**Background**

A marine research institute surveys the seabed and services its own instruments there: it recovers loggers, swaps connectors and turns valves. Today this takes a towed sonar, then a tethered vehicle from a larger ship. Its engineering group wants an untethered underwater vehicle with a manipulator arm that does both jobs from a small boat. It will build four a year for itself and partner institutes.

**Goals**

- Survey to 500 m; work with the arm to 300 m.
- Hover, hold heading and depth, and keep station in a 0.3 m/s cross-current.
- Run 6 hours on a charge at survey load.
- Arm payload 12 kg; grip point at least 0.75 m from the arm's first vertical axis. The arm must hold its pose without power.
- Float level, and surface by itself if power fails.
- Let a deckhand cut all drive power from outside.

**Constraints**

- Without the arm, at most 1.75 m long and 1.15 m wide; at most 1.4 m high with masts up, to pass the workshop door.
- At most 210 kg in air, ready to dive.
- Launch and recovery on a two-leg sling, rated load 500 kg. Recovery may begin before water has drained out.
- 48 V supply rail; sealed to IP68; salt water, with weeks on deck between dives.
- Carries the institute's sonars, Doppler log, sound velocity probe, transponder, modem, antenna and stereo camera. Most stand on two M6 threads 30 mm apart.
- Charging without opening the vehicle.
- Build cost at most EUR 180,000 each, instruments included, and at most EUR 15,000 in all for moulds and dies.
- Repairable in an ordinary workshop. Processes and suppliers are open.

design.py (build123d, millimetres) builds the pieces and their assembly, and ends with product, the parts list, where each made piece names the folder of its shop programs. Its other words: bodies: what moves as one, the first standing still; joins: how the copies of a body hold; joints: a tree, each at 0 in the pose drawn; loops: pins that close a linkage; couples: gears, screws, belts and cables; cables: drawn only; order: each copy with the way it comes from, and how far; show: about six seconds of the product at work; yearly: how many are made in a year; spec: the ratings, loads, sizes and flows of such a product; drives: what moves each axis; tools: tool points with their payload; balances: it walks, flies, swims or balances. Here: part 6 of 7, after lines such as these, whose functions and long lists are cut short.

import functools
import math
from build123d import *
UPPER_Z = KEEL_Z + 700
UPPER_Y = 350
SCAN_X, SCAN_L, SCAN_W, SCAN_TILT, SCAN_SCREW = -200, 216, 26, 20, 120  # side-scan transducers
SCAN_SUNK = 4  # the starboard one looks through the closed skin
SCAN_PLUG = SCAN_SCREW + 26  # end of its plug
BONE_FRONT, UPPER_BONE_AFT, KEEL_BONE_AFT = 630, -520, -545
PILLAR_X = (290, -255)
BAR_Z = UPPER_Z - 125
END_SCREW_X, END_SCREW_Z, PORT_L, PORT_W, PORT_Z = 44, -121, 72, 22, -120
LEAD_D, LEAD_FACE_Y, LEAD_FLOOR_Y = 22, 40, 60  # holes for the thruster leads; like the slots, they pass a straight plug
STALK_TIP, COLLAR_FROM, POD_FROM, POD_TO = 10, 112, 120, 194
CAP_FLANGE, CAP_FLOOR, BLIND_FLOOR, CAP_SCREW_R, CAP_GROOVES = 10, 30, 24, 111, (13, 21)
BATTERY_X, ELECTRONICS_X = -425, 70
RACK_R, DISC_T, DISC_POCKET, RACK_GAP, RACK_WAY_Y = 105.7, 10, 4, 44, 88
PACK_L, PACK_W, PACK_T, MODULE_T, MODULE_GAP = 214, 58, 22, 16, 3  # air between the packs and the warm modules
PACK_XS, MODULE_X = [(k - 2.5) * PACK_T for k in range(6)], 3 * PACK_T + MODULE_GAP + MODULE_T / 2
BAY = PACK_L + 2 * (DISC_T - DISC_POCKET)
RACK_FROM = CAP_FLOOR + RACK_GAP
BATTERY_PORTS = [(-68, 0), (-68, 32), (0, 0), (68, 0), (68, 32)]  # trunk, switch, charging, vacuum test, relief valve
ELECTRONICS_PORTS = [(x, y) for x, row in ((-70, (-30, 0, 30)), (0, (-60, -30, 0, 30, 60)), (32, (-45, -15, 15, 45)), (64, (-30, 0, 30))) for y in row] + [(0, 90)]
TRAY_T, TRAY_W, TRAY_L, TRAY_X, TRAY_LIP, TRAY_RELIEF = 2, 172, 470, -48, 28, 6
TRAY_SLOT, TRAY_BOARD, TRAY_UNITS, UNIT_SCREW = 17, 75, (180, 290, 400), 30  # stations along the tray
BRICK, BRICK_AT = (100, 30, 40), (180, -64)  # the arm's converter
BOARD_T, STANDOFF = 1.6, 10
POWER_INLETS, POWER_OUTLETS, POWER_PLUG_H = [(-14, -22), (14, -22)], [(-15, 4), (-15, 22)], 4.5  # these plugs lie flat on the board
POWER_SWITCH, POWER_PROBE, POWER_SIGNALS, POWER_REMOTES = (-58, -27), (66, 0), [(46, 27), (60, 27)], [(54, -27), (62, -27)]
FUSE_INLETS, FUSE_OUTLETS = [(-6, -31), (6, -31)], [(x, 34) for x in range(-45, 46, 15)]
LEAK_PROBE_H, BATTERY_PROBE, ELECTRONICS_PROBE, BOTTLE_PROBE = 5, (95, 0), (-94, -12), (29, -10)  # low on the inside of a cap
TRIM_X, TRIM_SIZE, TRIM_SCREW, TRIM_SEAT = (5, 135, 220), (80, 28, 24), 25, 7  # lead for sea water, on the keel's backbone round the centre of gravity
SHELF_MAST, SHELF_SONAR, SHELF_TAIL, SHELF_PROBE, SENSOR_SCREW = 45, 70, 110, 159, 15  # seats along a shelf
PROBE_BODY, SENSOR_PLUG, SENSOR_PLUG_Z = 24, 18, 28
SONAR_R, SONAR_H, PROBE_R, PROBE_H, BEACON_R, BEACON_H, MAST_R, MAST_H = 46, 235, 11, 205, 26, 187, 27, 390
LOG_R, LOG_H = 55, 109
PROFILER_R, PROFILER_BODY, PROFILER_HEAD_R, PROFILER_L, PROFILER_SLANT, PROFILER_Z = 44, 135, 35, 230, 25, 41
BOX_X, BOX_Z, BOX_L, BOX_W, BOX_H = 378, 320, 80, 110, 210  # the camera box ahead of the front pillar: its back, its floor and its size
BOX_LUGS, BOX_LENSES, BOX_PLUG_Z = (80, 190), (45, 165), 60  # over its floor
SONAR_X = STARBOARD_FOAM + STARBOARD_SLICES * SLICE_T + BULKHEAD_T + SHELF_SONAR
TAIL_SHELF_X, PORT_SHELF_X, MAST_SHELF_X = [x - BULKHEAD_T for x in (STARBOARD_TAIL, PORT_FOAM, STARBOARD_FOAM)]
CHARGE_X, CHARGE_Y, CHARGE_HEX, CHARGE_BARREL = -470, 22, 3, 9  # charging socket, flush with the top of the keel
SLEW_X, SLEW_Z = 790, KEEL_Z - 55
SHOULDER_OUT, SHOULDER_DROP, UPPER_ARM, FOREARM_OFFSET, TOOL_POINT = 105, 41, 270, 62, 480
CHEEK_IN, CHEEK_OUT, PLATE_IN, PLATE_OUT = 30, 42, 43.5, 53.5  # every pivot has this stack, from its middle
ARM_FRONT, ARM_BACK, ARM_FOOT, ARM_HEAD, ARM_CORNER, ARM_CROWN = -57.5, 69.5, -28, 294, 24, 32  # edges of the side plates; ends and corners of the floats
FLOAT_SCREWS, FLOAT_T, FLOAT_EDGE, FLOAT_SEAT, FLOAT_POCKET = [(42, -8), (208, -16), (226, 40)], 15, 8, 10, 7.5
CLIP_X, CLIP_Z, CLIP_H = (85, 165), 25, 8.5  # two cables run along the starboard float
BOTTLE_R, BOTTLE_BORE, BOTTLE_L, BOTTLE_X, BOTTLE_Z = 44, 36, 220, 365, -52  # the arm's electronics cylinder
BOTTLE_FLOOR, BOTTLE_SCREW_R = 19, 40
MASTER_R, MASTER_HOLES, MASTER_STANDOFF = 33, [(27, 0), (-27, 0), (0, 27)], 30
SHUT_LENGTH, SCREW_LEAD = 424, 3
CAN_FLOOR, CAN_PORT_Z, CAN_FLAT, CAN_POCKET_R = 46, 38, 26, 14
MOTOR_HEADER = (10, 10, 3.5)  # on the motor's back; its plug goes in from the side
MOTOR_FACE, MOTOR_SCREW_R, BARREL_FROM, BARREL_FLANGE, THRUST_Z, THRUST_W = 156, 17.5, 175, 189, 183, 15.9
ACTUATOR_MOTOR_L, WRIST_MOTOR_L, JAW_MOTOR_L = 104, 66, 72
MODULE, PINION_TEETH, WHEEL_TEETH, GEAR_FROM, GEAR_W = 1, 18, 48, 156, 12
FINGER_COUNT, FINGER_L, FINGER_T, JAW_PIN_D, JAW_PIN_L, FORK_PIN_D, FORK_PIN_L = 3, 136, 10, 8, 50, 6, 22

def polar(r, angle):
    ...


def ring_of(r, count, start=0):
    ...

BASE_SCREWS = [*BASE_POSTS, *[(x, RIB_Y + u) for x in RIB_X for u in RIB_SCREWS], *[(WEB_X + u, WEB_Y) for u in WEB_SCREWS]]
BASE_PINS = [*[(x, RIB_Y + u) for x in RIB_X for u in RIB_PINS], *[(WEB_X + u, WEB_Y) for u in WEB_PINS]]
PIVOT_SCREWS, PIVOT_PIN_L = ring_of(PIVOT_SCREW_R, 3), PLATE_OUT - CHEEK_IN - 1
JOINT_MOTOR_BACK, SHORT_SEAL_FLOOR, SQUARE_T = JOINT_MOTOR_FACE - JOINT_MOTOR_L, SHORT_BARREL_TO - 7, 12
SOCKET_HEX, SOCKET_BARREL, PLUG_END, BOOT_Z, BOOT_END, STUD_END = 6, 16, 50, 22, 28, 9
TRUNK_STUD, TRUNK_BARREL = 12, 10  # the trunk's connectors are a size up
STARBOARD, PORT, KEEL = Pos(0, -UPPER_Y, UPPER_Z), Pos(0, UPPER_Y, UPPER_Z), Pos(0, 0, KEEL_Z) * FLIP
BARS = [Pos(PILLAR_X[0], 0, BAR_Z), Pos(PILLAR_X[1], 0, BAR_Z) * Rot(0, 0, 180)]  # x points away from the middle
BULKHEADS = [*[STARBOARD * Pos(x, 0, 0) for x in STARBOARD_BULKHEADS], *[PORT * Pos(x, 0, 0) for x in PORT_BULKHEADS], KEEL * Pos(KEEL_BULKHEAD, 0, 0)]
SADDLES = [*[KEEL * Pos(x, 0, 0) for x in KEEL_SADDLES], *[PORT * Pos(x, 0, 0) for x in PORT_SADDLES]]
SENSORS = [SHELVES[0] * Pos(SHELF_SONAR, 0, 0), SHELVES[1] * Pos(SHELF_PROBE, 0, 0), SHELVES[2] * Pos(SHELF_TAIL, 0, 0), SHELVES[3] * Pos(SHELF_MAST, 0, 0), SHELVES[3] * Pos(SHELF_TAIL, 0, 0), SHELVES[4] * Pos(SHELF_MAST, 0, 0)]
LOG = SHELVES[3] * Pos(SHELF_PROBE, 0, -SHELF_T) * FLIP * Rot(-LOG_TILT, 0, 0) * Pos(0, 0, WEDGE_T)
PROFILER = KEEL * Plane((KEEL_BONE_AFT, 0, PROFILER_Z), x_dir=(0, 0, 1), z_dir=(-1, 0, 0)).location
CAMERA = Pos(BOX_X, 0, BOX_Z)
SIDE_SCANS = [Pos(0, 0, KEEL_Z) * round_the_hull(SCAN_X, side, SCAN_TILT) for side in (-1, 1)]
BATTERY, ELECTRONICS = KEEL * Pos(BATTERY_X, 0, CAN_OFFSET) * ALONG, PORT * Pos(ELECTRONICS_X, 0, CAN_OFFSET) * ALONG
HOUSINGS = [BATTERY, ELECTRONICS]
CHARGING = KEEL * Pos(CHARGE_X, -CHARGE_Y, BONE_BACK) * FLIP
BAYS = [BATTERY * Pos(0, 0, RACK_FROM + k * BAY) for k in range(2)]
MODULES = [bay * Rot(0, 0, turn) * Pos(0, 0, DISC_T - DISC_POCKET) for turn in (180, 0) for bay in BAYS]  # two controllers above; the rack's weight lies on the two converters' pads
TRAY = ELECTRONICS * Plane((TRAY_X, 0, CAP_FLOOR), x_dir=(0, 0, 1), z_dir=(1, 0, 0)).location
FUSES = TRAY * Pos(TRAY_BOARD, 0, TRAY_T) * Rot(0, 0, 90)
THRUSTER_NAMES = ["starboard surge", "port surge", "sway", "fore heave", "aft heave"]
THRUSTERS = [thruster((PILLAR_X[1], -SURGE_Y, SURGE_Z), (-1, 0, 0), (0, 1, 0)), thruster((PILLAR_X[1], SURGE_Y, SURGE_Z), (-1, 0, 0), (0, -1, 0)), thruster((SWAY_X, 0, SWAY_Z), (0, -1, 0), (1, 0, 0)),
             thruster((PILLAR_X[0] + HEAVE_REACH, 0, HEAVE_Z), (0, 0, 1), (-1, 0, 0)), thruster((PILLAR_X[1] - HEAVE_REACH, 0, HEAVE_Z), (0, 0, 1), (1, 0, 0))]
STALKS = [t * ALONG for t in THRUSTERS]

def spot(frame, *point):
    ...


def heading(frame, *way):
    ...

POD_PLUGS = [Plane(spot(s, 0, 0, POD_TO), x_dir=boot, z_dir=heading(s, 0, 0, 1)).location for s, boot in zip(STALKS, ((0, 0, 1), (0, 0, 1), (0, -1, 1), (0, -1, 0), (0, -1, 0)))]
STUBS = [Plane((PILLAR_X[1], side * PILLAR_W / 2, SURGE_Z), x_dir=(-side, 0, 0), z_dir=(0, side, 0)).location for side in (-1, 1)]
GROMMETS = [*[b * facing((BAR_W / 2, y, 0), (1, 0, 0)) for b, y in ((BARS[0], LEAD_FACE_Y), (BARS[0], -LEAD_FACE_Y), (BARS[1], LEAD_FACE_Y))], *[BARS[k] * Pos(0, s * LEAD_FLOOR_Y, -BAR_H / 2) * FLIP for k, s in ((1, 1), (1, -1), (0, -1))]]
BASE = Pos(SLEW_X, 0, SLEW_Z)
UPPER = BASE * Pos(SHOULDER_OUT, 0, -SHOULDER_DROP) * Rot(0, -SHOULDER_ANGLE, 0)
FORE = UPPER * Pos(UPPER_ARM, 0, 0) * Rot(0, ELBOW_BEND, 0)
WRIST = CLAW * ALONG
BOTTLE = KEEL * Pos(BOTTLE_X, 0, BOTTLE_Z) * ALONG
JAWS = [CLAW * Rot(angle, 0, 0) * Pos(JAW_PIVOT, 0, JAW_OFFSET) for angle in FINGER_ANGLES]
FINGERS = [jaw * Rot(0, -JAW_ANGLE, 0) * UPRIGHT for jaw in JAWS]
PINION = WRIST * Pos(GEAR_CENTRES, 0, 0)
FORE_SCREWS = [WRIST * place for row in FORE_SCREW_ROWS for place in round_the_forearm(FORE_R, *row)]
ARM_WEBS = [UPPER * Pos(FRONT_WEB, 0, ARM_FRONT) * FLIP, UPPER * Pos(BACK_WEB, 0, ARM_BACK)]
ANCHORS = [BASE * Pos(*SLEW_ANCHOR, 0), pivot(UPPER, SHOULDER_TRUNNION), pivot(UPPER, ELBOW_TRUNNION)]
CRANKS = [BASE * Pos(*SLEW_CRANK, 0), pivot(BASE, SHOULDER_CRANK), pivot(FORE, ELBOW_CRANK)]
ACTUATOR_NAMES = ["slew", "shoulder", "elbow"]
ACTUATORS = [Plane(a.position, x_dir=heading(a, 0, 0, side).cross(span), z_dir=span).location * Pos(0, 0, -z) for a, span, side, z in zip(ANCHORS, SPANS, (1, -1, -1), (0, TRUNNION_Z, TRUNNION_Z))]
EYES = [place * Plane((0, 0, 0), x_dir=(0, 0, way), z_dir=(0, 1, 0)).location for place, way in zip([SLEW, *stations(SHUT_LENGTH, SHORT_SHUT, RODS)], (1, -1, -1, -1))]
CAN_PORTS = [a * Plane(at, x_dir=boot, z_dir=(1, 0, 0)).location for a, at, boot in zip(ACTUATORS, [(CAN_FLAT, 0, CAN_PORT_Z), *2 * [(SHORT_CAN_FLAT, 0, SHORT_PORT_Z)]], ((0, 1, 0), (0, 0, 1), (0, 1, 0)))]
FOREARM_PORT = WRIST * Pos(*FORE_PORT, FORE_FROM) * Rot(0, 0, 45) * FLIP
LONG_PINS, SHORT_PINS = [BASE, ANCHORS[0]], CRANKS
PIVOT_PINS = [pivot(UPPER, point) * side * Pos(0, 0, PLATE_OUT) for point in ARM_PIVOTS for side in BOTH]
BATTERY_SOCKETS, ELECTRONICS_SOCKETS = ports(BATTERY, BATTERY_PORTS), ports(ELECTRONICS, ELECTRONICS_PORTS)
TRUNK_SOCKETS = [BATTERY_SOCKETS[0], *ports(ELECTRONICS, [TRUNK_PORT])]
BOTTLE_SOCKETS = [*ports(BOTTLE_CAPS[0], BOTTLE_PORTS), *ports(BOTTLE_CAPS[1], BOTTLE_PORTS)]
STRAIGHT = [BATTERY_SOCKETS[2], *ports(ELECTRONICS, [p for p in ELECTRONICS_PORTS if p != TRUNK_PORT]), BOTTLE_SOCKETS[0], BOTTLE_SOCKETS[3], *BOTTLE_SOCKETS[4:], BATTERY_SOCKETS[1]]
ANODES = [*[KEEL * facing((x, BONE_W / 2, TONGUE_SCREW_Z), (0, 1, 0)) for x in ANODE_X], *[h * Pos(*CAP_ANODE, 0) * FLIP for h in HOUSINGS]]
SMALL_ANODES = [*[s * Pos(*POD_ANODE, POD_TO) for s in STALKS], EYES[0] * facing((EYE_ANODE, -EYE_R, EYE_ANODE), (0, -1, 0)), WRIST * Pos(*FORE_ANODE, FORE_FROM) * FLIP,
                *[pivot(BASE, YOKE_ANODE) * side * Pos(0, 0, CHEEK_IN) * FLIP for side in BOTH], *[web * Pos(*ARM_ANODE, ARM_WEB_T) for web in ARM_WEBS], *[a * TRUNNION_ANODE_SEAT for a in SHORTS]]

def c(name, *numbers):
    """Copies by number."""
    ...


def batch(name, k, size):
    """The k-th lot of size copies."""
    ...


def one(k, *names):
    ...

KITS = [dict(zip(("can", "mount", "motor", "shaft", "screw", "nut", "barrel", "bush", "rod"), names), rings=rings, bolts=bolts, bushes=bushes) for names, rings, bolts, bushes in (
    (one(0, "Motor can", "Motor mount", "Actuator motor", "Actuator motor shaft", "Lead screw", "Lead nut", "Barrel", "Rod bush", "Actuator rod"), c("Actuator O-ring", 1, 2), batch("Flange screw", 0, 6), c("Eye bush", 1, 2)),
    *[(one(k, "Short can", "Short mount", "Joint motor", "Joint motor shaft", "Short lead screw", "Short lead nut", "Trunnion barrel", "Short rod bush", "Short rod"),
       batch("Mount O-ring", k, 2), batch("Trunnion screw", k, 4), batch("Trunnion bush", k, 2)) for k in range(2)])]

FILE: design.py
couples = [
    *[{"follows": f"{name} motor", "drive": f"{name} stroke", "ratio": -360 / SCREW_LEAD, "between": [kit["screw"], kit["nut"]], "unit": True} for name, kit in zip(ACTUATOR_NAMES, KITS)],
    {"follows": "wrist motor", "drive": "wrist", "ratio": -WHEEL_TEETH / PINION_TEETH, "between": ["Wrist pinion-1", "Wrist wheel-1"]},
    {"follows": "jaw motor", "drive": "jaw", "ratio": -360, "between": ["Jaw spindle-1", "Push rod-1"]},
]
# The slew actuator gives 4.5 kN all day, and 6.5 kN at its controller's current limit, at 4.2 mm/s; the two short ones give 6.2 and 8.5 kN at 2 mm/s.
# At 300 m the sea pushes a rod in with 0.94 kN, and the ratings leave room for that.
# The lever is 29 to 64 mm on the slew, 31 to 45 on the shoulder, which lifts by pulling, and 14 to 35 on the elbow, which lifts by pushing; each joint is rated at its shortest lever.
# The jaw grips by pulling, so the sea's 0.6 kN on the push rod helps it; opening takes half of its rating.
drives = [
    *[{"joint": name, "by": one(k, "Thruster stator", "Thruster rotor"), "rated": 1.6, "peak": 2.5, "speed": 7500} for k, name in enumerate(THRUSTER_NAMES)],
    *[{"joint": name, "by": [kit["motor"], kit["shaft"]], "rated": rated, "peak": peak, "speed": speed} for name, kit, rated, peak, speed in zip(ACTUATOR_NAMES, KITS, (100, 160, 75), (160, 230, 108), (3.7, 2.5, 3.3))],
    {"joint": "wrist", "by": ["Wrist motor-1", "Wrist motor shaft-1"], "rated": 11, "peak": 16, "speed": 26},
    {"joint": "jaw", "by": ["Jaw motor-1", "Jaw spindle-1"], "rated": 1200, "peak": 2000, "speed": 0.7, "with": "wrist"},
]


# Order of assembly

X, Y, Z = (1, 0, 0), (0, 1, 0), (0, 0, 1)
AFT, STBD, BELOW = (-1, 0, 0), (0, -1, 0), (0, 0, -1)


def put(copies, way=None, travel=50, frame=Pos()):
    return {"put": copies, "from": heading(frame, *way), "travel": travel} if way else {"put": copies}


def steer(copies, *moves, frame=Pos()):
    """A way in of several straight moves, told from its place outward."""
    return {"put": copies, "path": [heading(frame, *move) for move in moves]}


def group(name, *steps):
    return {"group": name, "steps": list(steps)}


def plugs(first, last, frame, way=BELOW):
    """Sockets by their numbers, and the plugs that go on them. Each is screwed in while its inner lead hangs free, and the lead is plugged in before the cover goes on."""
    numbers = range(first, last + 1)
    mates = [f"Plug-{n}" if n <= len(STRAIGHT) else f"Angle plug-{n - len(STRAIGHT)}" for n in numbers]
    return [put(c("Socket", *numbers), way, 12, frame), put(mates, way, 12, frame)]


def anode(name, number, places):
    return [put(c(name, number), Z, 10, places[number - 1]), put(c(f"{name} screw", number), Z, 20, places[number - 1])]


def build_frame(k):
    return [group(f"T-frame {k}", put(one(k, "Crossbar")), put(one(k, "Pillar head"), BELOW), put(one(k, "Pillar"), BELOW), put(one(k, "Pillar foot"), BELOW), put(c("Crossbar end", 2 * k + 1), STBD, 20, BARS[k]), put(c("Crossbar end", 2 * k + 2), Y, 20, BARS[k]),
                  put(one(k, "Heave lug"), X, 20, BARS[k]), put(one(k, "Lifting boss"), Z)), put([f"@T-frame {k}"], Z)]


def close_housing(k):
    h = HOUSINGS[k]
    return [put(batch("Housing O-ring", 2 * k, 2), Z, 530, h), put(one(k, "Housing tube"), Z, 540, h), put(batch("Cap screw", 2 * k, 6), BELOW, 20, h),
            group(f"blind cap {k}", put(one(k, "Blind cap")), put(batch("Housing O-ring", 2 * k + 1, 2), BELOW, 25, h)), put([f"@blind cap {k}"], Z, 30, h), put(batch("Cap screw", 2 * k + 1, 6), Z, 20, h)]


def cap_float(k, foam, bolt):
    return [put(batch("Float spacer", k, 2), X, 10), put([foam], X, 10), put(batch("Tie washer", k + 1, 2), X, 60), put(c(bolt, 1, 2), X, 115)]


def fill_bay(k):
    modules = [group(f"module {n}", put(one(k, name)), put(one(n, "Heat shoe"), X, 10, MODULES[n]), put(batch("Shoe screw", n, 2), X, 30, MODULES[n]), put(one(n, "Heat pad"), X, 10, MODULES[n]))
               for n, name in ((k, "Battery controller"), (k + 2, "Converter"))]
    return [*modules, *[put([unit], Z, 230, BATTERY) for unit in [*batch("Battery pack", k, 12), f"@module {k}", f"@module {k + 2}"]], put(c("Rack disc", 2 * k + 2), Z, 260, BATTERY)]


def build_thruster(k):
    t, s, socket = THRUSTERS[k], STALKS[k], len(STRAIGHT) + k + 1
    bearing = lambda n: [f"Propeller bearing inner-{n}", f"Propeller bearing outer-{n}"]
    return group(f"thruster {k}", put(one(k, "Motor housing")), put(one(k, "Thruster stator", "Thruster winding"), BELOW, 50, t), *[put(one(k, name), Z, 20, t) for name in ("Inner seal", "Seal support", "Propeller seal")],
                 group(f"rotor {k}", put(one(k, "Propeller shaft")), put(one(k, "Thruster rotor"), Z, 100, t), put(bearing(2 * k + 1), BELOW, 10, t), put(bearing(2 * k + 2), Z, 65, t)), put([f"@rotor {k}"], BELOW, 110, t),
                 group(f"nose {k}", put(one(k, "Thruster nose")), put(one(k, "Nose O-ring"), Z, 10, t), put(one(k, "Bearing shim"), Z, 12, t), put(one(k, "Motor socket"), X, 35, t)), put([f"@nose {k}"], BELOW, 15, t), put(one(k, "Drive pin"), Y, 45, t),
                 put(one(k, "Duct"), BELOW, 160, t), put(one(k, "Fender screw"), AFT, 15, t), put(batch("Hub sleeve", k, 6), BELOW, 70, t), put(batch("Hub screw", k, 6), BELOW, 70, t),
                 put(one(k, "Propeller"), Z, 50, t), put(one(k, "Spinner"), Z, 25, t), put(one(k, "Propeller nut"), Z, 15, t),
                 group(f"pod {k}", put(one(k, "Stalk")), put(one(k, "Motor plug"), BELOW, 15, s), put(one(k, "Pod O-ring"), Z, 10, s), put(one(k, "Thruster drive"), Z, 10, s), put(batch("Drive screw", k, 2), Z, 25, s),
                       group(f"pod cover {k}", put(one(k, "Pod")), *anode("Small anode", k + 1, SMALL_ANODES), *plugs(socket, socket, s, Z)), put([f"@pod cover {k}"], Z, 50, s),
                       put(batch("Pod screw", k, 6), BELOW, 20, s), put(one(k, "Stalk O-ring"), BELOW, 15, s)),
                 put([f"@pod {k}"], Z, 115, s), put(batch("Stalk screw", k, 3), BELOW, 60, s))


def build_actuator(k):
    a, kit, socket = ACTUATORS[k], KITS[k], len(STRAIGHT) + k + 6
    can, rod, bore = (85, 130, 130) if k else (115, 155, 210)  # how far the can, a seal on the rod and the barrel's bush travel

    def bushes(pair, frame):
        return [put([bush], way, 15, frame) for bush, way in zip(pair, (Z, BELOW))]

    def eye(copy, n, way):
        return [group(f"eye {n}", put([copy]), *bushes(batch("Eye bush", n, 2), EYES[n])), put([f"@eye {n}"], way, 20, a), put(one(n, "Eye set screw"), Y, 10, EYES[n])]

    trunnions, tail = ([*bushes(kit["bushes"], ANCHORS[k]), *anode("Small anode", k + 11, SMALL_ANODES)], []) if k else ([], [*eye("Rear eye-1", 0, BELOW), *anode("Small anode", 6, SMALL_ANODES)])
    return group(f"actuator {k}", put([kit["mount"]]), put(kit["rings"][:1], BELOW, 10, a), put(kit["rings"][1:], Z, 10, a), put([kit["motor"], kit["shaft"]], BELOW, 35, a), put(batch("Motor screw", k, 4), Z, 40, a),
                 group(f"spindle {k}", put([kit["screw"], kit["nut"]]), put(one(k, "Thrust bearing inner", "Thrust bearing outer"), BELOW, 40, a), put(one(k, "Bearing nut"), BELOW, 25, a), put([kit["rod"]], Z, 130, a),
                       put(one(k, "Nut set screw"), X, 8, a)),
                 put([f"@spindle {k}"], Z, 25, a), group(f"barrel {k}", put([kit["barrel"]]), put([kit["bush"]], BELOW, bore + 10, a), *trunnions), put([f"@barrel {k}"], Z, bore + rod, a),
                 group(f"can {k}", put([kit["can"]]), *tail, *plugs(socket, socket, a, X)), put([f"@can {k}"], BELOW, can, a), put(kit["bolts"], Z, 55, a),
                 put(one(k, "Back-up ring"), Z, rod, a), put(one(k, "Rod seal"), Z, rod, a), put(one(k, "Gland"), Z, rod, a), put(batch("Gland screw", k, 4), Z, 15, a),
                 *eye(f"Actuator eye-{k + 1}", k + 1, Z))


def pin_in(name, number, frame):
    return [put(c(name, number), Z, 120, frame), put(c("Pin circlip", number + len(LONG_PINS) * (name == "Short pin")), BELOW, 6, frame)]


def pivot_pins(*numbers):
    return [step for n in numbers for step in (put(c("Pivot pin", n), Z, 25, PIVOT_PINS[n - 1]), put(batch("Pivot screw", n - 1, len(PIVOT_SCREWS)), Z, 15, PIVOT_PINS[n - 1]))]


def finger(k):
    return [group(f"finger {k}", put(one(k, "Finger")), put(c("Finger bush", 2 * k + 1), Z, 8, FINGERS[k]), put(c("Finger bush", 2 * k + 2), BELOW, 8, FINGERS[k])),
            put([f"@finger {k}"], Z, 25, JAWS[k]), put(one(k, "Fork pin"), Z, 25, FINGERS[k])]


def wrist_bearing(n, way):
    return put([f"Wrist bearing inner-{n}", f"Wrist bearing outer-{n}"], way, 20, WRIST)


build_forearm = group(
    "forearm", put(c("Wrist housing")), put(c("Front pinion bush"), BELOW, 15, WRIST), wrist_bearing(1, BELOW), wrist_bearing(2, Z),
    put(c("Wrist seal support"), Z, 15, WRIST), put(c("Wrist seal"), Z, 10, WRIST),
    put(c("Wrist shaft"), Z, 110, WRIST), put(c("Wrist spacer"), BELOW, 30, WRIST), put(c("Wrist key"), X, 10, WRIST), put(c("Wrist key", 2), AFT, 10, WRIST), put(c("Wrist wheel"), BELOW, 30, WRIST), put(c("Wrist nut"), BELOW, 15, WRIST),
    put(c("Motor post", 1, 2, 3), BELOW, 12, WRIST), put(c("Forearm O-ring", 2), BELOW, 45, WRIST),
    group("motors", put(c("Motor plate")), put(c("Rear pinion bush"), Z, 15, WRIST), put(one(0, "Wrist motor", "Wrist motor shaft"), BELOW, 30, WRIST), put(one(0, "Jaw motor", "Jaw spindle"), BELOW, 75, WRIST),
          put(batch("Small motor screw", 0, 8), Z, 25, WRIST), put(c("Wrist pinion"), Z, 25, WRIST), put(c("Pinion set screw"), X, 8, PINION * Rot(0, 0, 180 / PINION_TEETH))),
    put(["@motors"], BELOW, 75, WRIST), put(c("Plate screw", 1, 2, 3), BELOW, 65, WRIST), put(c("Forearm tube"), BELOW, 140, WRIST),
    group("elbow", put(c("Forearm cap")), put(c("Forearm O-ring"), Z, 10, WRIST), *plugs(len(STRAIGHT) + 9, len(STRAIGHT) + 9, WRIST), *anode("Small anode", 7, SMALL_ANODES)),
    put(["@elbow"], BELOW, 25, WRIST), *[put(one(k, "Forearm screw"), Z, 12, place) for k, place in enumerate(FORE_SCREWS)],
    put(c("Elbow spring pin", 1, 2), BELOW, 15, WRIST), put(c("Elbow cheek", 1, 2), BELOW, 20, WRIST), put(batch("Elbow screw", 0, 4), BELOW, 35, WRIST), put(c("Pivot bush", 5), STBD, 15), put(c("Pivot bush", 6), Y, 15),
    put(c("Push rod seal"), Z, 10, WRIST), put(c("Hand neck"), Z, 10, WRIST), put(batch("Neck screw", 0, 4), Z, 45, WRIST), put(c("Palm"), Z, 10, WRIST), put(batch("Palm screw", 0, 4), Z, 90, WRIST),
    # The jaw motor draws the push rod in, with the fingers on it
    group("fingers", put(c("Push rod")), put(c("Jaw fork"), Z, 15, WRIST), put(c("Stud set screw"), X, 25, WRIST), *[step for k in range(FINGER_COUNT) for step in finger(k)]),
    put(["@fingers"], Z, 245, WRIST), *[put(one(k, "Finger pin"), Z, 70, place) for k, place in enumerate(FINGERS)],
    put(c("Palm plate"), Z, 130, WRIST), put(batch("Palm plate screw", 0, FINGER_COUNT), Z, 15, WRIST))

# The lid goes on first. Its four leads reach out of the tube's other end, and are plugged into the master board before its cap is pushed home
build_bottle = group(
    "bottle", put(c("Arm bottle")), group("bottle lid", put(c("Bottle cap", 2)), put(c("Bottle O-ring", 2), AFT, 10), *plugs(19, 22, BOTTLE, Z)), put(["@bottle lid"], X, 15), put(batch("Bottle screw", 1, 4), X, 20),
    group("master", put(c("Bottle cap")), *plugs(17, 18, BOTTLE), put(c("Test plug", 2, 3), AFT, 12), put(c("Bottle O-ring"), X, 10), put(c("Leak probe", 3), X, 10), put(c("Master standoff", 1, 2, 3), X, 10),
          put(c("Master board"), X, 10), put(c("Board screw", 9, 10, 11), X, 10)),
    put(["@master"], AFT, 60), put(batch("Bottle screw", 0, 4), AFT, 20))

build_arm = group(
    "arm", put(c("Base plate")), put(c("Arm hanger", 1, 2), Z, 10), put(batch("Hanger screw", 0, 4), BELOW, 25), put([*c("Base post", 1, 2), *c("Base rib", 1, 2), *c("Base web")], BELOW, 10),
    put(batch("Base spring pin", 0, len(BASE_PINS)), Z, 30), put(batch("Base screw", 0, len(BASE_SCREWS)), Z, 30), build_bottle, put(["@bottle"], X, 270), put(c("Bottle set screw", 1, 2), STBD, 20),
    put(c("Base plate", 2), BELOW, 10), put(batch("Base spring pin", 1, len(BASE_PINS)), BELOW, 30), put(batch("Base screw", 1, len(BASE_SCREWS)), BELOW, 30),
    group("yoke", put(c("Right yoke cheek")), *anode("Small anode", 8, SMALL_ANODES), put(c("Yoke block", 1, 2), Y, 20),
          group("left cheek", put(c("Left yoke cheek")), *anode("Small anode", 9, SMALL_ANODES)), put(["@left cheek"], X, 60), *[put(batch(name, k, size), way, 25) for k, way in enumerate((STBD, Y)) for name, size in (("Yoke spring pin", 4), ("Yoke screw", 2))],
          put(c("Pivot bush", 1), Z, 15), put(c("Pivot bush", 2), BELOW, 15), put(c("Pivot bush", 3), STBD, 15), put(c("Pivot bush", 4), Y, 15)),
    put(["@yoke"], X, 60), *pin_in("Long pin", 1, BASE),
    build_actuator(0), put(["@actuator 0"], Y, 110), put(c("Long sleeve", 1, 2), Y, 45), *pin_in("Long pin", 2, BASE), *pin_in("Short pin", 1, BASE),
    group("upper arm", put(c("Upper arm plate")), *pivot_pins(1, 3), build_actuator(1), build_actuator(2), put(["@actuator 1", "@actuator 2"], Y, 20), put(c("Upper arm plate", 2), Y, 15), *pivot_pins(2, 4),
          *[step for k, web in enumerate(ARM_WEBS) for step in (steer(one(k, "Arm web"), (30 - 60 * k, 0, 0), (0, 0, 15), frame=web), put(batch("Web spring pin", k, 4), Z, 25, web), put(batch("Web screw", k, 8), Z, 15, web), *anode("Small anode", k + 10, SMALL_ANODES))]),
    put(["@upper arm"], X, 110, UPPER), *pivot_pins(5, 6), *pin_in("Short pin", 2, CRANKS[1]),
    build_forearm, put(["@forearm"], X, 90, FORE), *pivot_pins(7, 8), *pin_in("Short pin", 3, CRANKS[2]),
    put(c("Right arm float"), STBD, 15), put(c("Left arm float"), Y, 15), *[put(batch(name, k, 3), way, 30) for k, way in enumerate((STBD, Y)) for name in ("Float washer", "Float screw")],
    put(c("Cable clip", 1, 2), STBD, 10))


def tongue_screws(*stations):
    """Stations count along BULKHEADS and SADDLES; the keel's own y is turned round."""
    count, upper = len(BULKHEADS + SADDLES), stations[0] in (1, 2, 3, 4, 5, 9, 10)
    return [put(c("Tongue screw", *[n + k * count for n in stations]), way, 20) for k, way in enumerate((STBD, Y) if upper else (Y, STBD))]


def tabbed(skin, way, *tabs):
    return [put(c(skin)), put(c("Seam tab", *tabs), way, 10)]


def close_hull(k, *skins):
    out = Z if k == 2 else BELOW
    return [put(batch("Skin spacer", k, 2), out, 10), put([skins[0]], STBD, 150), put([skins[1]], Y, 150), put(batch("Seam washer", k, 2), out, 10), put(batch("Seam screw", k, 2), out, 25), {"put": batch("Hull strap", k, 2), "in_place": "wound"}]


order = [
    put(c("Keel backbone")), put(c("Charging socket"), Z, 12), *build_frame(0), *build_frame(1),
    put(c("Arm rail"), BELOW, 45), put(batch("Foot bolt", 0, 8), Z, 35), put(batch("Foot washer", 0, 4), BELOW, 45), put(batch("Foot nut", 0, 4), BELOW, 45),
    put(c("Starboard backbone"), STBD, 20), put(c("Port backbone"), Y, 20), put(batch("Backbone screw", 0, 4), STBD, 100), put(batch("Backbone screw", 1, 4), Y, 100),
    *[put([name], Z, 8, place) for name, place in zip(batch("Grommet", 0, 6), GROMMETS)], put(c("Anode", 1, 2), STBD, 10), put(c("Anode screw", 1, 2), STBD, 20),
    put(c("Riser grommet", 1, 2), BELOW, 45), put(c("Port grommet", 1, 2), STBD, 22), put(c("Port grommet", 3, 4), Y, 22),
    *[put(batch(name, k, size), way, 30) for k, way in enumerate((STBD, Y)) for name, size in (("Trim weight", len(TRIM_X)), ("Trim screw", 2 * len(TRIM_X)))],
    put(c("Saddle", 1, 2), BELOW), *tongue_screws(7, 8), put(c("Saddle", 3, 4), Z), *tongue_screws(9, 10),
    group("battery", put(c("Battery cap")), put(c("Trunk socket"), AFT, 15), put(one(0, "Trunk plug", "Trunk sleeve"), AFT, 12), *plugs(1, 1, BATTERY), put(one(0, "Test plug", "Relief valve"), AFT, 12),
          *anode("Anode", 3, ANODES), put(c("Leak probe"), X, 10), *plugs(len(STRAIGHT), len(STRAIGHT), BATTERY), put(batch("Rack rod", 0, 4), X, 25), put(batch("Rack spacer", 0, 4), X, 510),
          group("power", put(c("Rack disc")), put(batch("Standoff", 0, 4), AFT, 10), put(c("Power board"), AFT, 10), put(batch("Board screw", 0, 4), AFT, 10)), put(["@power"], X, 480),
          *fill_bay(0), put(c("Rack disc", 3), X, 245), *fill_bay(1), put(batch("Rack washer", 0, 4), X, 15), put(batch("Rack nut", 0, 4), X, 15), *close_housing(0),
          *[put([collar], X, 80) for collar in c("Short collar", 1, 2)], *cap_float(0, "Foam slice-11", "Slice bolt")),
    put(["@battery"], BELOW, 130), put(c("Housing strap", 1, 2), BELOW, 130), put(batch("Strap screw", 0, 4), BELOW, 20),
    group("profiler", put(c("Bulkhead", 6)), put(c("Profiling sonar"), AFT, 10), put(c("Profiler washer", 1, 2), X, 5), put(c("Profiler screw", 1, 2), X, 35)), put(["@profiler"], BELOW), *tongue_screws(6),
    group("electronics", put(c("Electronics cap")), put(c("Trunk socket", 2), AFT, 15), put(one(1, "Trunk plug", "Trunk sleeve"), AFT, 12), *plugs(2, 16, ELECTRONICS), put(c("Test plug", 4), AFT, 12),
          *anode("Anode", 4, ANODES), put(c("Leak probe", 2), X, 10), put(c("Rack tray"), X, 15), steer(c("Tray screw", 1, 2), (25, 0, 0), (0, 0, 180)), put(c("Rack disc", 5), X, 10), put(c("Tray bolt", 1, 2), AFT, 28), put(c("Rack washer", 5, 6), X, 15), put(c("Rack nut", 5, 6), X, 15),
          put(batch("Standoff", 1, 4), Z, 10), put(batch("Standoff nut", 0, 4), BELOW, 10), put(c("Fuse board"), Z, 10), put(batch("Board screw", 1, 4), Z, 10), put([*c("Computer", 1, 2), *one(0, "Attitude unit", "Arm converter")], Z, 10), put(c("Unit screw", 1, 2), BELOW, 15),
          put([*c("Computer shoe", 1, 2), *c("Converter shoe")], BELOW, 10), put(c("Shoe screw", *range(9, 15)), BELOW, 60), put(batch("Tray pad", 0, 3), BELOW, 10),
          *close_housing(1), *[put([collar], X, 490) for collar in batch("Foam collar", 0, 4)], put(c("Foam collar", 5), AFT, 130), put(c("Foam collar", 6), AFT, 40), put(c("Short collar", 3), X, 80), *cap_float(1, "Nose float-1", "Nose float bolt")),
    put(["@electronics"], Z, 130), put(c("Housing strap", 3, 4), Z, 130), put(batch("Strap screw", 1, 4), Z, 20),
    group("starboard foam", put(c("Bulkhead", 2)), *[put([s], X, 10) for s in batch("Foam slice", 0, 7)], put(c("Bulkhead", 1), X, 10), put(c("Sensor shelf", 1), X, 10), put(c("Mast shelf"), AFT, 10), put(c("Long tie rod", 1, 2), X, 735),
          put(c("Tie nut", 1, 2), X, 15), put(c("Tie nut", 5, 6), AFT, 15), put(one(0, "Scanning sonar", "Acoustic modem"), Z, 10), put(c("Sensor screw", 1, 2, 11, 12), BELOW, 15),
          put(c("Sonar float"), Z, 240), put(c("Sonar float", 2), BELOW, 10), put(c("Sonar float rod", 1, 2), Z, 165),
          *[put(batch(name, k, 2), way, 15) for k, way in enumerate((Z, BELOW)) for name in ("Sonar float washer", "Sonar float nut")]),
    put(["@starboard foam"], Z), *tongue_screws(1, 2),
    group("starboard tail", put(c("Bulkhead", 3)), put(c("Sensor shelf", 2), X, 10), put(c("Sensor shelf", 3), AFT, 10), put(c("Shelf bolt", 1, 2), X, 45), put(c("Tie nut", 9, 10), AFT, 20),
          put(one(0, "Sound velocity probe", "Transponder"), Z, 10), put(c("Sensor screw", 3, 4, 5, 6), BELOW, 15)),
    put(["@starboard tail"], Z), *tongue_screws(3),
    group("port foam", put(c("Bulkhead", 5)), *[put([s], X, 10) for s in (*c("Foam slice", 8, 9, 10), *c("Short slice"))], put(c("Bulkhead", 4), X, 10), put(c("Sensor shelf", 4), AFT, 10), put(c("Short tie rod", 1, 2), X, 400),
          put(c("Tie washer", 1, 2), X, 15), put(c("Tie nut", 3, 4), X, 15), put(c("Tie nut", 7, 8), AFT, 15), put(one(0, "Antenna", "Main switch"), Z, 10), put(c("Sensor screw", 7, 8, 9, 10), BELOW, 15),
          group("log", put(c("Doppler log")), put(c("Log wedge"), BELOW, 10, LOG), put(c("Log screw", 1, 2), BELOW, 45, LOG)), put(["@log"], BELOW, 10), put(c("Wedge screw", 1, 2), Z, 20)),
    put(["@port foam"], Z), *tongue_screws(4, 5),
    build_arm, put(["@arm"], BELOW), put(batch("Rail bolt", 0, 4), Z, 45),
    group("bay float", put(c("Bay float")), *[put(c("Bay float", n), AFT, 10) for n in (2, 3, 4)]), put(["@bay float"], STBD), put(c("Bay float washer", 1, 2), STBD), put(c("Bay float bolt", 1, 2), STBD, 100),
    group("outer half", *tabbed("Starboard outer skin", BELOW, 1)), group("inner half", *tabbed("Starboard inner skin", BELOW, 2)),
    *close_hull(0, "@outer half", "@inner half"), *close_hull(1, "Port inner skin-1", "Port outer skin-1"),
    *[group(f"flank {k}", *tabbed(skin, Z, k + 3, k + 5), *[put(c("Transducer spacer", 1, 2), BELOW, 10, SIDE_SCANS[0])] * (k == 0), put(one(k, "Side-scan transducer"), BELOW, 25, SIDE_SCANS[k]), put(batch("Transducer screw", k, 2), Z, 15, SIDE_SCANS[k])) for k, skin in enumerate(("Keel starboard skin", "Keel port skin"))],
    *close_hull(2, "@flank 0", "@flank 1"), put(one(0, "Charging cap", "Magnet key"), Z, 20), *[put(c(name, 1, 2), Z, 35) for name in ("Thread insert", "Lifting shim", "Lifting eye")],
    *[step for k, way in enumerate((STBD, Y)) for step in (group(f"stub {k}", put(one(k, "Surge plate")), put(one(k, "Surge stub"), way, 10)), put([f"@stub {k}"], way, 10))],
    put(c("Tow link"), STBD, 10), put(c("Surge bolt", 1, 2), STBD, 75), put(c("Surge bolt", 3, 4), Y, 75), put(c("Bracket nut", 21, 22), Y, 20), put(c("Bracket nut", 23, 24), STBD, 20),
    *[step for k, way in enumerate((STBD, Y)) for step in (build_thruster(k), put([f"@thruster {k}"], way, 110))],
    *[put([name], (x, y, 0), 15, STUBS[k]) for k in range(2) for name, (x, y) in zip(batch("Stub screw", k, 4), ring_of(1, 4, 45))],
    put(c("Pillar clamp", 1, 2), STBD, 25), put(c("Ear washer", 1, 2), Y, 10), put(c("Pillar clamp", 3, 4), Y, 25), put(c("Camera bolt", 1, 2), STBD, 40),
    put(c("Camera bracket"), Y, 25), put(c("Bracket nut", 1, 2), Y, 15), put(c("Camera"), STBD, 70), put(c("Camera screw", 1, 2), Y, 25),
    group("sway", build_thruster(2), put(["@thruster 2"]), put(c("Pod clamp", 1), STBD), put(c("Ear washer", 3, 4), Y, 10), put(c("Pod clamp", 2), Y),
          put(c("Sway arm", 1, 2), STBD, 10), put(c("Sway bolt", 3, 4, 5, 6), Y, 45), put(c("Bracket nut", 9, 10, 11, 12), STBD, 15)),
    put(["@sway"], STBD, 120), put(c("Sway bolt", 1, 2), Y, 45), put(c("Bracket nut", 7, 8), STBD, 15),
    *[step for k, plates in enumerate(("Heave arm", "Heave gusset")) for step in (
        group(f"heave {k}", build_thruster(k + 3), put([f"@thruster {k + 3}"]), put(c("Pod clamp", 2 * k + 3), STBD), put(batch("Ear washer", k + 2, 2), Y, 10), put(c("Pod clamp", 2 * k + 4), Y), put(batch("Ear bolt", k, 2), STBD, 30), put(batch("Bracket nut", k + 1, 2), Y, 15),
              put(c(plates, 1), STBD, 10), put(c(plates, 2), Y, 10), put(batch("Heave bolt", 2 * k + 1, 2), STBD, 45), put(batch("Bracket nut", 2 * k + 7, 2), Y, 15)),
        put([f"@heave {k}"], X, 70, BARS[k]), steer(batch("Heave bolt", 2 * k, 2), (0, -90, 0), (0, 0, 550)), put(batch("Bracket nut", 2 * k + 6, 2), Y, 15))],
]


# Cables


def lead(d, *corners, finish="black rubber"):
    """Straight runs with bends of 3.3 diameters. A body's name among the corners carries those that follow."""
    body, route = "frame", []
    for corner in corners:
        if isinstance(corner, str):
            body = corner
        else:
            route.append((body, Vector(corner)))
    ways = [(b - a).normalized() for (_, a), (_, b) in zip(route, route[1:])]
    through = [[*route[0], ways[0]]]
    for (body, point), before, after in zip(route[1:], ways, ways[1:]):
        reach = max(3.3 * d * math.tan(math.radians(before.get_angle(after)) / 2), d / 2)
        through += [[body, point - before * reach, before], [body, point + after * reach, after]]
    return {"d": d, "finish": finish, "through": [*through, [*route[-1], ways[-1]]]}


def wire(d, frame, *corners, body="frame", finish="red plastic"):
    """A lead inside a housing, in that housing's own coordinates."""
    return lead(d, body, *track(frame, *corners), finish=finish)


def track(frame, *corners):
    return [spot(frame, *corner) for corner in corners]


def service_loop(r, start, legs, z0, z1):
    """Spare lead, coiled about the z axis in sixths of a turn, that lets a cover be plugged in while it is off."""
    return [(*polar(r, start + 60 * k), z0 + (z1 - z0) * k / legs) for k in range(legs + 1)]


def from_plug(socket, run):
    return track(socket, (0, 0, PLUG_END), (0, 0, PLUG_END + run))


def from_boot(socket, run):
    return track(socket, (BOOT_END, 0, BOOT_Z), (BOOT_END + run, 0, BOOT_Z))


def from_sensor(frame, r, run):
    return track(frame, (0, r + SENSOR_PLUG, SENSOR_PLUG_Z), (0, r + SENSOR_PLUG + run, SENSOR_PLUG_Z))


FRONT_X, AFT_X = PILLAR_X
BAR_LANE, KEEL_LANE, TAIL_DROP, ARM_LANE = UPPER_Z + PORT_Z, 267, -542, -PLATE_OUT - FLOAT_T - CLIP_H
CORES = (-1.8, 0, 1.8)  # three phases, or plus, minus and bus
LOW, HIGH = -125.5, -114  # two layers in the port backbone


def to_electronics(port, y, z):
    """Along the port backbone and up to a plug; the higher the plug, the further aft its cable rises."""
    end, turn = from_plug(ELECTRONICS_SOCKETS[port], {-70: 35, 0: 46, 32: 56, 64: 66}[ELECTRONICS_PORTS[port][0]])
    return [(turn.X, UPPER_Y + y, UPPER_Z + z), turn, end]


def over(x, port, y, z=PORT_Z):
    """Through a crossbar at x, and on to the electronics."""
    return [(x, UPPER_Y + y, BAR_LANE), *to_electronics(port, y, z)]


def up_pillar(x, *rest):
    return [(x, 0, BAR_LANE), *over(x, *rest)]


def heave_lead(k, way, x, *rest):
    pillar = PILLAR_X[way < 0]
    return lead(7, *from_boot(POD_PLUGS[k], 52), (pillar + way * 112, -80, BAR_Z + 24), (pillar + way * 112, -LEAD_FACE_Y, BAR_Z), (x, -LEAD_FACE_Y, BAR_Z), *over(x, *rest))


def surge_lead(k, side, x, *rest):
    return lead(7, *from_boot(POD_PLUGS[k], 45), (AFT_X, side * LEAD_FLOOR_Y, BAR_Z - 70), (AFT_X, side * LEAD_FLOOR_Y, BAR_LANE), *over(x, *rest))


def scan_lead(frame, side, x, *rest):
    turn = SCAN_PLUG + 27
    drop = SCAN_X + turn
    return lead(6, *track(frame, (SCAN_PLUG, 0, -13), (turn, 0, -13)), (drop, side * 125, 185), (drop, side * 80, 232), (drop, side * 20, 247), (drop - 45, side * 4, KEEL_LANE), (x, side * 2, KEEL_LANE), *up_pillar(x, *rest))

def out_of_nose(socket, k):
    """From the arm's cylinder, past the base plate and out beside the slew joint."""
    y, z = -44 - 8 * (k % 2), 120 - 9 * (k // 2)
    turn = from_plug(BOTTLE_SOCKETS[socket], 24 + 9 * (k // 2))
    return [*turn, (turn[1].X + 6, y - 2, 164), (turn[1].X + 6, y, z), (SLEW_X - 34, y, z)]


def arm_loop(k):
    """The loop that hangs beside the slew and shoulder joints."""
    return [(SLEW_X - 20, -125 - 8 * k, 45), "yoke", (SLEW_X + 45, -165 - 8 * k, 10)]


def along_arm(k, end):
    """Up the starboard float, through the clips."""
    z = CLIP_Z + 4 - 8 * k
    return ["upper arm", *track(UPPER, (-40, ARM_LANE - 40 - 8 * k, z), (30, ARM_LANE, z), (end, ARM_LANE, z))]


def round_the_packs(module, side, z):
    """From the side of a battery controller or a converter to the outside of the rack rods."""
    return [(module * MODULE_X, side * PACK_W / 2, z), (module * (MODULE_X + 1), side * 63, z), (module * 45, side * 80, z)]


def to_module(module, bay, x, y, z):
    """Along the rack's cable way at x and y, and on to a module."""
    z += RACK_FROM + bay * BAY
    return [(x, y, z), *reversed(round_the_packs(module, math.copysign(1, y), z))]


def pack_lead(bay, side, x, z):
    x += math.copysign(6, x)  # clear of the rack rods
    return wire(3, bay, *round_the_packs(CONTROLLER, side, z)[:2], *[(-50, side * 82, z - 15)] * (x < 30), (-x, side * 82, z - 40), (-x, side * PACK_W, z - 40), finish="black plastic")


def to_fuses(port, outlet):
    (x, y), (u, v, w) = ELECTRONICS_PORTS[port], spot(ELECTRONICS.inverse() * FUSES, *FUSE_OUTLETS[outlet], STANDOFF + BOARD_T)
    return wire(3, ELECTRONICS, (x, y, STUD_END), (x, y, SLOT_Z), *[(-8, y, SLOT_Z)] * (x < TRAY_X), (-8, v, w), (u, v, w))


def to_computer(port, k):
    (x, y), end = ELECTRONICS_PORTS[port], COMPUTER_PLUGS[k]
    return wire(3, ELECTRONICS, (x, y, STUD_END), (x, y, CAP_FLOOR + 23), (*end, COMPUTER_FACE - 25), (*end, COMPUTER_FACE), finish="blue plastic")


CONTROLLER, CONVERTER = -1, 1  # their sides of the rack
CAP_LANE = CAP_FLOOR + 13
POWER_FACE, COMPUTER_FACE = RACK_FROM - STANDOFF - BOARD_T, CAP_FLOOR + TRAY_UNITS[0] - 40
POWER_LANE = POWER_FACE - POWER_PLUG_H
COMPUTER_PLUGS = [*[(TRAY_X + up, y) for up in (56, 73) for y in (27, 9, -9, -27)], (TRAY_X + 73, 34)]
SLOT_Z, BRICK_FACE, PAYLOAD_PORT = CAP_FLOOR + TRAY_SLOT, BRICK_AT[0] - BRICK[0] / 2, ELECTRONICS_PORTS[2]
SHORT_HEADER_Z = JOINT_MOTOR_BACK - MOTOR_HEADER[2] / 2
MASTER_UNDER, MASTER_TOP = BOTTLE_FLOOR + MASTER_STANDOFF, BOTTLE_FLOOR + MASTER_STANDOFF + BOARD_T
POD_LOOP, CAN_LOOP, HEADER_Z = POD_FROM + 45, CAN_FLOOR + 1.3, MOTOR_FACE - ACTUATOR_MOTOR_L - MOTOR_HEADER[2] / 2

# Supply rails and what hangs on them
# Red leads are twin or flat multi-core cables, drawn at their thickness
# 14.4 V, 2 x 70 A rated and 112 A peak: 2 x 12 packs (2.3 kWh), each on its own lead to its controller. This feeds a converter through a 125 A fuse and a MOSFET switch,
#   and is charged through the socket on top of the keel.
# Stop: the main switch has two reed contacts, each on its own circuit through the four-core lead and the power board. One holds both controllers' output switches,
#   the other, on a lead each, both converters' remote-on. Pulling the magnet key off the port tail opens both,
#   so every drive stops and nothing but the packs is live, and the 48 V rail is dead even if an output switch or one reed contact has failed shut. The converters start softly, and no contact makes or breaks the load.
# 48 V, 39 A rated and 62 A peak: two 1500 W converters that share the load, each through a 40 A fuse on the power board.
#   The trunk (2 x 6 mm2, water-cooled) runs to the fuse board, on two XT60 plugs at each end, and carries Ethernet from the battery controllers to the first computer.
# 48 V, 5 x 15 A fuses: surge, sway and heave leads (2 x 1.5 mm2, RS485) to the drive in each pod, 6.3 A rated and 10 A peak; phases and Hall wires go through a plug in the stalk. The thrusters have no brakes.
# 48 V, 5 A fuse, 2.6 A: two computers and the attitude unit; from the first computer, supply and data to the Doppler log, antenna, sonars, probe, transponder, acoustic modem and side-scan transducers.
# 24 V, 10.4 A rated and 15.3 A peak: from the arm's 500 W converter (8.3 A peak on a 15 A fuse of the 48 V rail). The payload cable (2 x 2.5 mm2, RS232, video pair) runs to the arm's master board;
#   from it, through a fuse and an 8.5 A plug each, 24 V and CAN go to the slew, shoulder and elbow motors (2.9 A each, 4.2 A peak) and the forearm (wrist and jaw, 0.8 A each, 1.3 A peak).
#   The camera on the front pillar, which watches the hand, takes 0.13 A; its video passes the master board on a pair of its own, to the computer's grabber.
#   Each motor has its own controller and Hall encoder; the lead screws lock themselves, so there are no brakes. The arm starts from the pose in which it was left;
#   each actuator is then zeroed at a fifth of its current against its shut end, the nut on the screw's collar, the jaw by closing, and the wrist by the camera.
# 3.3 V, 0.1 A: made on the master board for its processor and bus drivers.
# Leak probes in the battery housing (to a controller), the electronics housing (to the computer) and the arm's cylinder (to the master) end the dive.
cables = [
    lead(10, *from_plug(TRUNK_SOCKETS[0], 35), (BATTERY_X - PLUG_END - 35, 0, KEEL_LANE), (AFT_X + 9.5, 0, KEEL_LANE), *up_pillar(AFT_X + 9.5, 5, -3, LOW)),
    lead(10, *from_plug(BOTTLE_SOCKETS[0], 35), (FRONT_X - 10, 0, KEEL_LANE + 8), *up_pillar(FRONT_X - 10, 2, -13)),
    lead(4, *from_sensor(SENSORS[4], PROBE_BODY, 36), *track(PORT, (TAIL_DROP + 12, -80, -75), (TAIL_DROP + 12, -16, LOW), (AFT_X, -16, LOW)), (AFT_X, 9, UPPER_Z + LOW),
         (AFT_X, 9, KEEL_LANE), (BATTERY_X - PLUG_END - 27, 10, KEEL_LANE), *reversed(from_plug(STRAIGHT[-1], 27))),
    lead(6, *track(CHARGING, (0, 0, -STUD_END), (0, 0, -51)), (CHARGE_X - 20, 62, 205), (CHARGE_X - 35, 62, 140), *reversed(from_plug(STRAIGHT[0], 30))),
    surge_lead(0, -1, AFT_X - 8, 4, 6, LOW), surge_lead(1, 1, AFT_X, 6, -7.5, HIGH),
    lead(7, *from_boot(POD_PLUGS[2], 32), (FRONT_X + 45, -34, 622), (FRONT_X + 100, 20, 665), (FRONT_X + 100, LEAD_FACE_Y, BAR_Z), (FRONT_X + 22, LEAD_FACE_Y, BAR_Z), *over(FRONT_X + 22, 0, 13)),
    heave_lead(3, 1, FRONT_X + 13, 1, 5), heave_lead(4, -1, AFT_X - 16.5, 9, 0, HIGH),
    lead(6, *from_sensor(SENSORS[0], SONAR_R, 26), *track(STARBOARD, (SONAR_X, 90, -40), (SONAR_X - 30, 0, PORT_Z), (FRONT_X + 2, 0, PORT_Z)), *over(FRONT_X + 2, 7, -3)),
    lead(6, *from_sensor(SENSORS[1], PROBE_BODY, 28), *track(STARBOARD, (AFT_X - 80, 70, -45), (AFT_X - 80, -4, PORT_Z), (AFT_X - 30, -4, PORT_Z)), *over(AFT_X - 30, 13, 7.5, HIGH)),
    lead(6, *from_sensor(SENSORS[2], BEACON_R, 41), *track(STARBOARD, (TAIL_DROP, -85, -50), (TAIL_DROP, -12, PORT_Z), (AFT_X - 23.5, -12, PORT_Z)), *over(AFT_X - 23.5, 12, 12.5, LOW)),
    lead(6, *from_sensor(SENSORS[3], MAST_R, 52), *track(PORT, (PORT_SHELF_X - SHELF_MAST, -97, -40), (PORT_SHELF_X - SHELF_MAST, 0, -70), (PORT_SHELF_X - SHELF_MAST, 0, HIGH), (AFT_X - 90, 14.5, HIGH)), *to_electronics(8, 14.5, HIGH)),
    lead(6, *from_sensor(SENSORS[5], PROBE_BODY, 34), *track(STARBOARD, (MAST_SHELF_X - SHELF_MAST, -76, -45), (MAST_SHELF_X - SHELF_MAST, -10, -70), (MAST_SHELF_X - SHELF_MAST, -10, PORT_Z), (FRONT_X - 28, -10, PORT_Z)),
         (FRONT_X - 28, UPPER_Y - 50, BAR_LANE), *track(PORT, (FRONT_X - 28, 1, HIGH + 2.5)), *to_electronics(15, 1, HIGH + 2.5)),
    lead(6, *from_sensor(LOG, LOG_R, 22), *track(PORT, (TAIL_DROP + 10, 95, -70), (TAIL_DROP + 10, 18.5, LOW)), *to_electronics(3, 18.5, LOW)),
    lead(6, *from_sensor(PROFILER, PROFILER_R, 27), (KEEL_BONE_AFT - 28, -95, 200), (KEEL_BONE_AFT - 28, -12, KEEL_LANE), (AFT_X + 18, -8, KEEL_LANE), *up_pillar(AFT_X + 18, 10, -11.5, LOW)),
    scan_lead(SIDE_SCANS[0] * Pos(0, 0, -SCAN_SUNK), -1, AFT_X + 24, 14, -15, HIGH), scan_lead(SIDE_SCANS[1], 1, AFT_X + 30, 11, -18, LOW),
    # The arm
    lead(6, *from_plug(BOTTLE_SOCKETS[3], 22), (BOTTLE_X - PLUG_END - 22, 100, 190), "slew barrel", *reversed(from_boot(CAN_PORTS[0], 62))),
    lead(6, *out_of_nose(5, 0), *arm_loop(0), *along_arm(0, 200), spot(UPPER, 208, ARM_LANE, ARM_BACK + 22), "shoulder barrel", *reversed(from_boot(CAN_PORTS[1], 40))),
    lead(6, *out_of_nose(4, 2), *arm_loop(1), *along_arm(1, UPPER_ARM - 10), "forearm", spot(FORE, -8, ARM_LANE - 30, 85), *reversed(from_boot(FOREARM_PORT, 28))),
    lead(6, *out_of_nose(7, 1), (SLEW_X - 30, -105, 85), (SLEW_X - 45, -85, 18), (SLEW_X - 45, 40, 16), "yoke", (SLEW_X + 55, 250, 8), "elbow barrel", *reversed(from_boot(CAN_PORTS[2], 60))),
    # The camera's lead goes aft through the payload bay, up the front pillar and out of the crossbar's floor
    lead(6, *from_plug(BOTTLE_SOCKETS[6], 26), (BOTTLE_X + BOTTLE_L + PLUG_END + 20, 72, 225), (FRONT_X - 21, 72, 232), (FRONT_X - 21, 0, 236), (FRONT_X - 21, 0, BAR_Z - 3), (FRONT_X, -LEAD_FLOOR_Y, BAR_Z - 3),
         (FRONT_X, -LEAD_FLOOR_Y, BAR_Z - 90), *track(CAMERA, (BOX_L - 10, -85, BOX_H + 10), (BOX_L + 75, -95, BOX_H - 40), (BOX_L + 65, -105, BOX_PLUG_Z),
                                                      *[(BOX_L - 22, -BOX_W / 2 - SENSOR_PLUG - run, BOX_PLUG_Z) for run in (30, 0)])),
    # In the battery housing
    *[pack_lead(bay, side, x, z) for bay in BAYS for side in (-1, 1) for x, z in zip(PACK_XS, range(200, 110, -16))],
    *[wire(6, bay, *round_the_packs(CONTROLLER, -1, 28), *reversed(round_the_packs(CONVERTER, -1, 28))) for bay in BAYS],
    *[wire(5, BATTERY, (u, -v, POWER_LANE), (u, 55, POWER_LANE), (u / 3, RACK_WAY_Y, POWER_LANE), *to_module(CONVERTER, k, u / 3, RACK_WAY_Y, 50)) for k, (u, v) in enumerate(POWER_INLETS)],
    *[wire(3, BATTERY, (u / 2, 0, STUD_END), (u / 2, 0, CAP_LANE), (u, -RACK_WAY_Y, CAP_LANE), *to_module(CONTROLLER, k, u, -RACK_WAY_Y, 50)) for k, u in enumerate((-4, 4))],
    *[wire(5, BATTERY, *[(BATTERY_PORTS[0][0], y, z) for z in (TRUNK_STUD, CAP_FLOOR + 6)], (BATTERY_PORTS[0][0] + 4, -v, POWER_LANE), (u, -v, POWER_LANE)) for y, (u, v) in zip((2.6, -2.6), POWER_OUTLETS)],
    *[wire(2.5, BATTERY, *[(BATTERY_PORTS[0][0] + 4.2, u, z) for z in (TRUNK_STUD, CAP_FLOOR + 7)], (u, -RACK_WAY_Y - 5, CAP_FLOOR + 7), *to_module(CONTROLLER, k, u, -RACK_WAY_Y - 5, 60), finish="blue plastic")
      for k, u in enumerate((-1.5, 1.5))],
    *[wire(2.5, BATTERY, (u, -v, POWER_FACE), (u, -v, CAP_LANE + 4), (x, 5 - RACK_WAY_Y, CAP_LANE + 4), *to_module(CONTROLLER, k, x, 5 - RACK_WAY_Y, 70), finish="blue plastic") for k, (x, (u, v)) in enumerate(zip((-1.5, 1.5), POWER_SIGNALS))],
    *[wire(2, BATTERY, (u, -v, POWER_FACE), (u, -v, CAP_LANE + 4), (x, RACK_WAY_Y - 6, CAP_LANE + 4), *to_module(CONVERTER, k, x, RACK_WAY_Y - 6, 70), finish="blue plastic")
      for k, (x, (u, v)) in enumerate(zip((-1.5, 1.5), POWER_REMOTES))],  # remote-on
    wire(2, BATTERY, (*BATTERY_PROBE, CAP_FLOOR + LEAK_PROBE_H), (*BATTERY_PROBE, CAP_LANE + 2), (*POWER_PROBE, CAP_LANE + 2), (*POWER_PROBE, POWER_FACE), finish="blue plastic"),
    *[wire(1.5, BATTERY * Pos(x, y, 0), (*BATTERY_PORTS[1], STUD_END), (*BATTERY_PORTS[1], CAP_FLOOR + 8), (POWER_SWITCH[0], -POWER_SWITCH[1], CAP_FLOOR + 22), (POWER_SWITCH[0], -POWER_SWITCH[1], POWER_FACE)) for x in (-1.25, 1.25) for y in (-1.25, 1.25)],  # two reed contacts
    # In the electronics housing
    wire(2.5, ELECTRONICS, (5, 0, TRUNK_STUD), (5, 0, CAP_FLOOR + 23), (8, 0, COMPUTER_FACE - 25), (8, 0, COMPUTER_FACE), finish="blue plastic"),
    *[wire(5, ELECTRONICS, (0, y, TRUNK_STUD), (0, y, CAP_FLOOR + 20), *[spot(ELECTRONICS.inverse() * FUSES, *inlet, z) for z in (56, STANDOFF + BOARD_T)]) for y, inlet in zip((2.6, -2.6), FUSE_INLETS)],
    wire(2, ELECTRONICS, (*ELECTRONICS_PROBE, CAP_FLOOR + LEAK_PROBE_H), (*ELECTRONICS_PROBE, SLOT_Z), (TRAY_X + 54, ELECTRONICS_PROBE[1], SLOT_Z), *[(TRAY_X + 54, -33, COMPUTER_FACE - z) for z in (25, 0)], finish="blue plastic"),
    *[to_fuses(port, outlet) for port, outlet in ((6, 0), (1, 2), (9, 3), (0, 4), (4, 5))],
    lead(3, *track(FUSES, *[(*FUSE_OUTLETS[1], z) for z in (STANDOFF + BOARD_T, 26)]), *track(TRAY, (BRICK_FACE - 25, BRICK_AT[1] + 7, 24), (BRICK_FACE, BRICK_AT[1] + 7, 24)), finish="red plastic"),
    lead(4, *track(ELECTRONICS, (*PAYLOAD_PORT, STUD_END), (*PAYLOAD_PORT, SLOT_Z)), *track(TRAY, (TRAY_SLOT, -PAYLOAD_PORT[1], 20), (TRAY_SLOT + 4, BRICK_AT[1] - 7, 24), (BRICK_FACE, BRICK_AT[1] - 7, 24)), finish="red plastic"),
    *[wire(2, ELECTRONICS, *[(x, PAYLOAD_PORT[1] + side, z) for x, z in ((PAYLOAD_PORT[0], STUD_END), (PAYLOAD_PORT[0], SLOT_Z - 3), (TRAY_X + up, SLOT_Z - 3), (TRAY_X + up, COMPUTER_FACE))], finish="blue plastic")
      for side, up in ((3, 54), (-3, 69))],  # RS232 and video
    *[to_computer(port, k) for k, port in enumerate((7, 10, 8, 3, 11, 14, 13, 12, 15))],
    lead(3, *track(FUSES, (*FUSE_OUTLETS[6], STANDOFF + BOARD_T), (*FUSE_OUTLETS[6], 37), (25, -45, 37), (25, TRAY_BOARD + CAP_FLOOR - COMPUTER_FACE, 37)), finish="red plastic"),
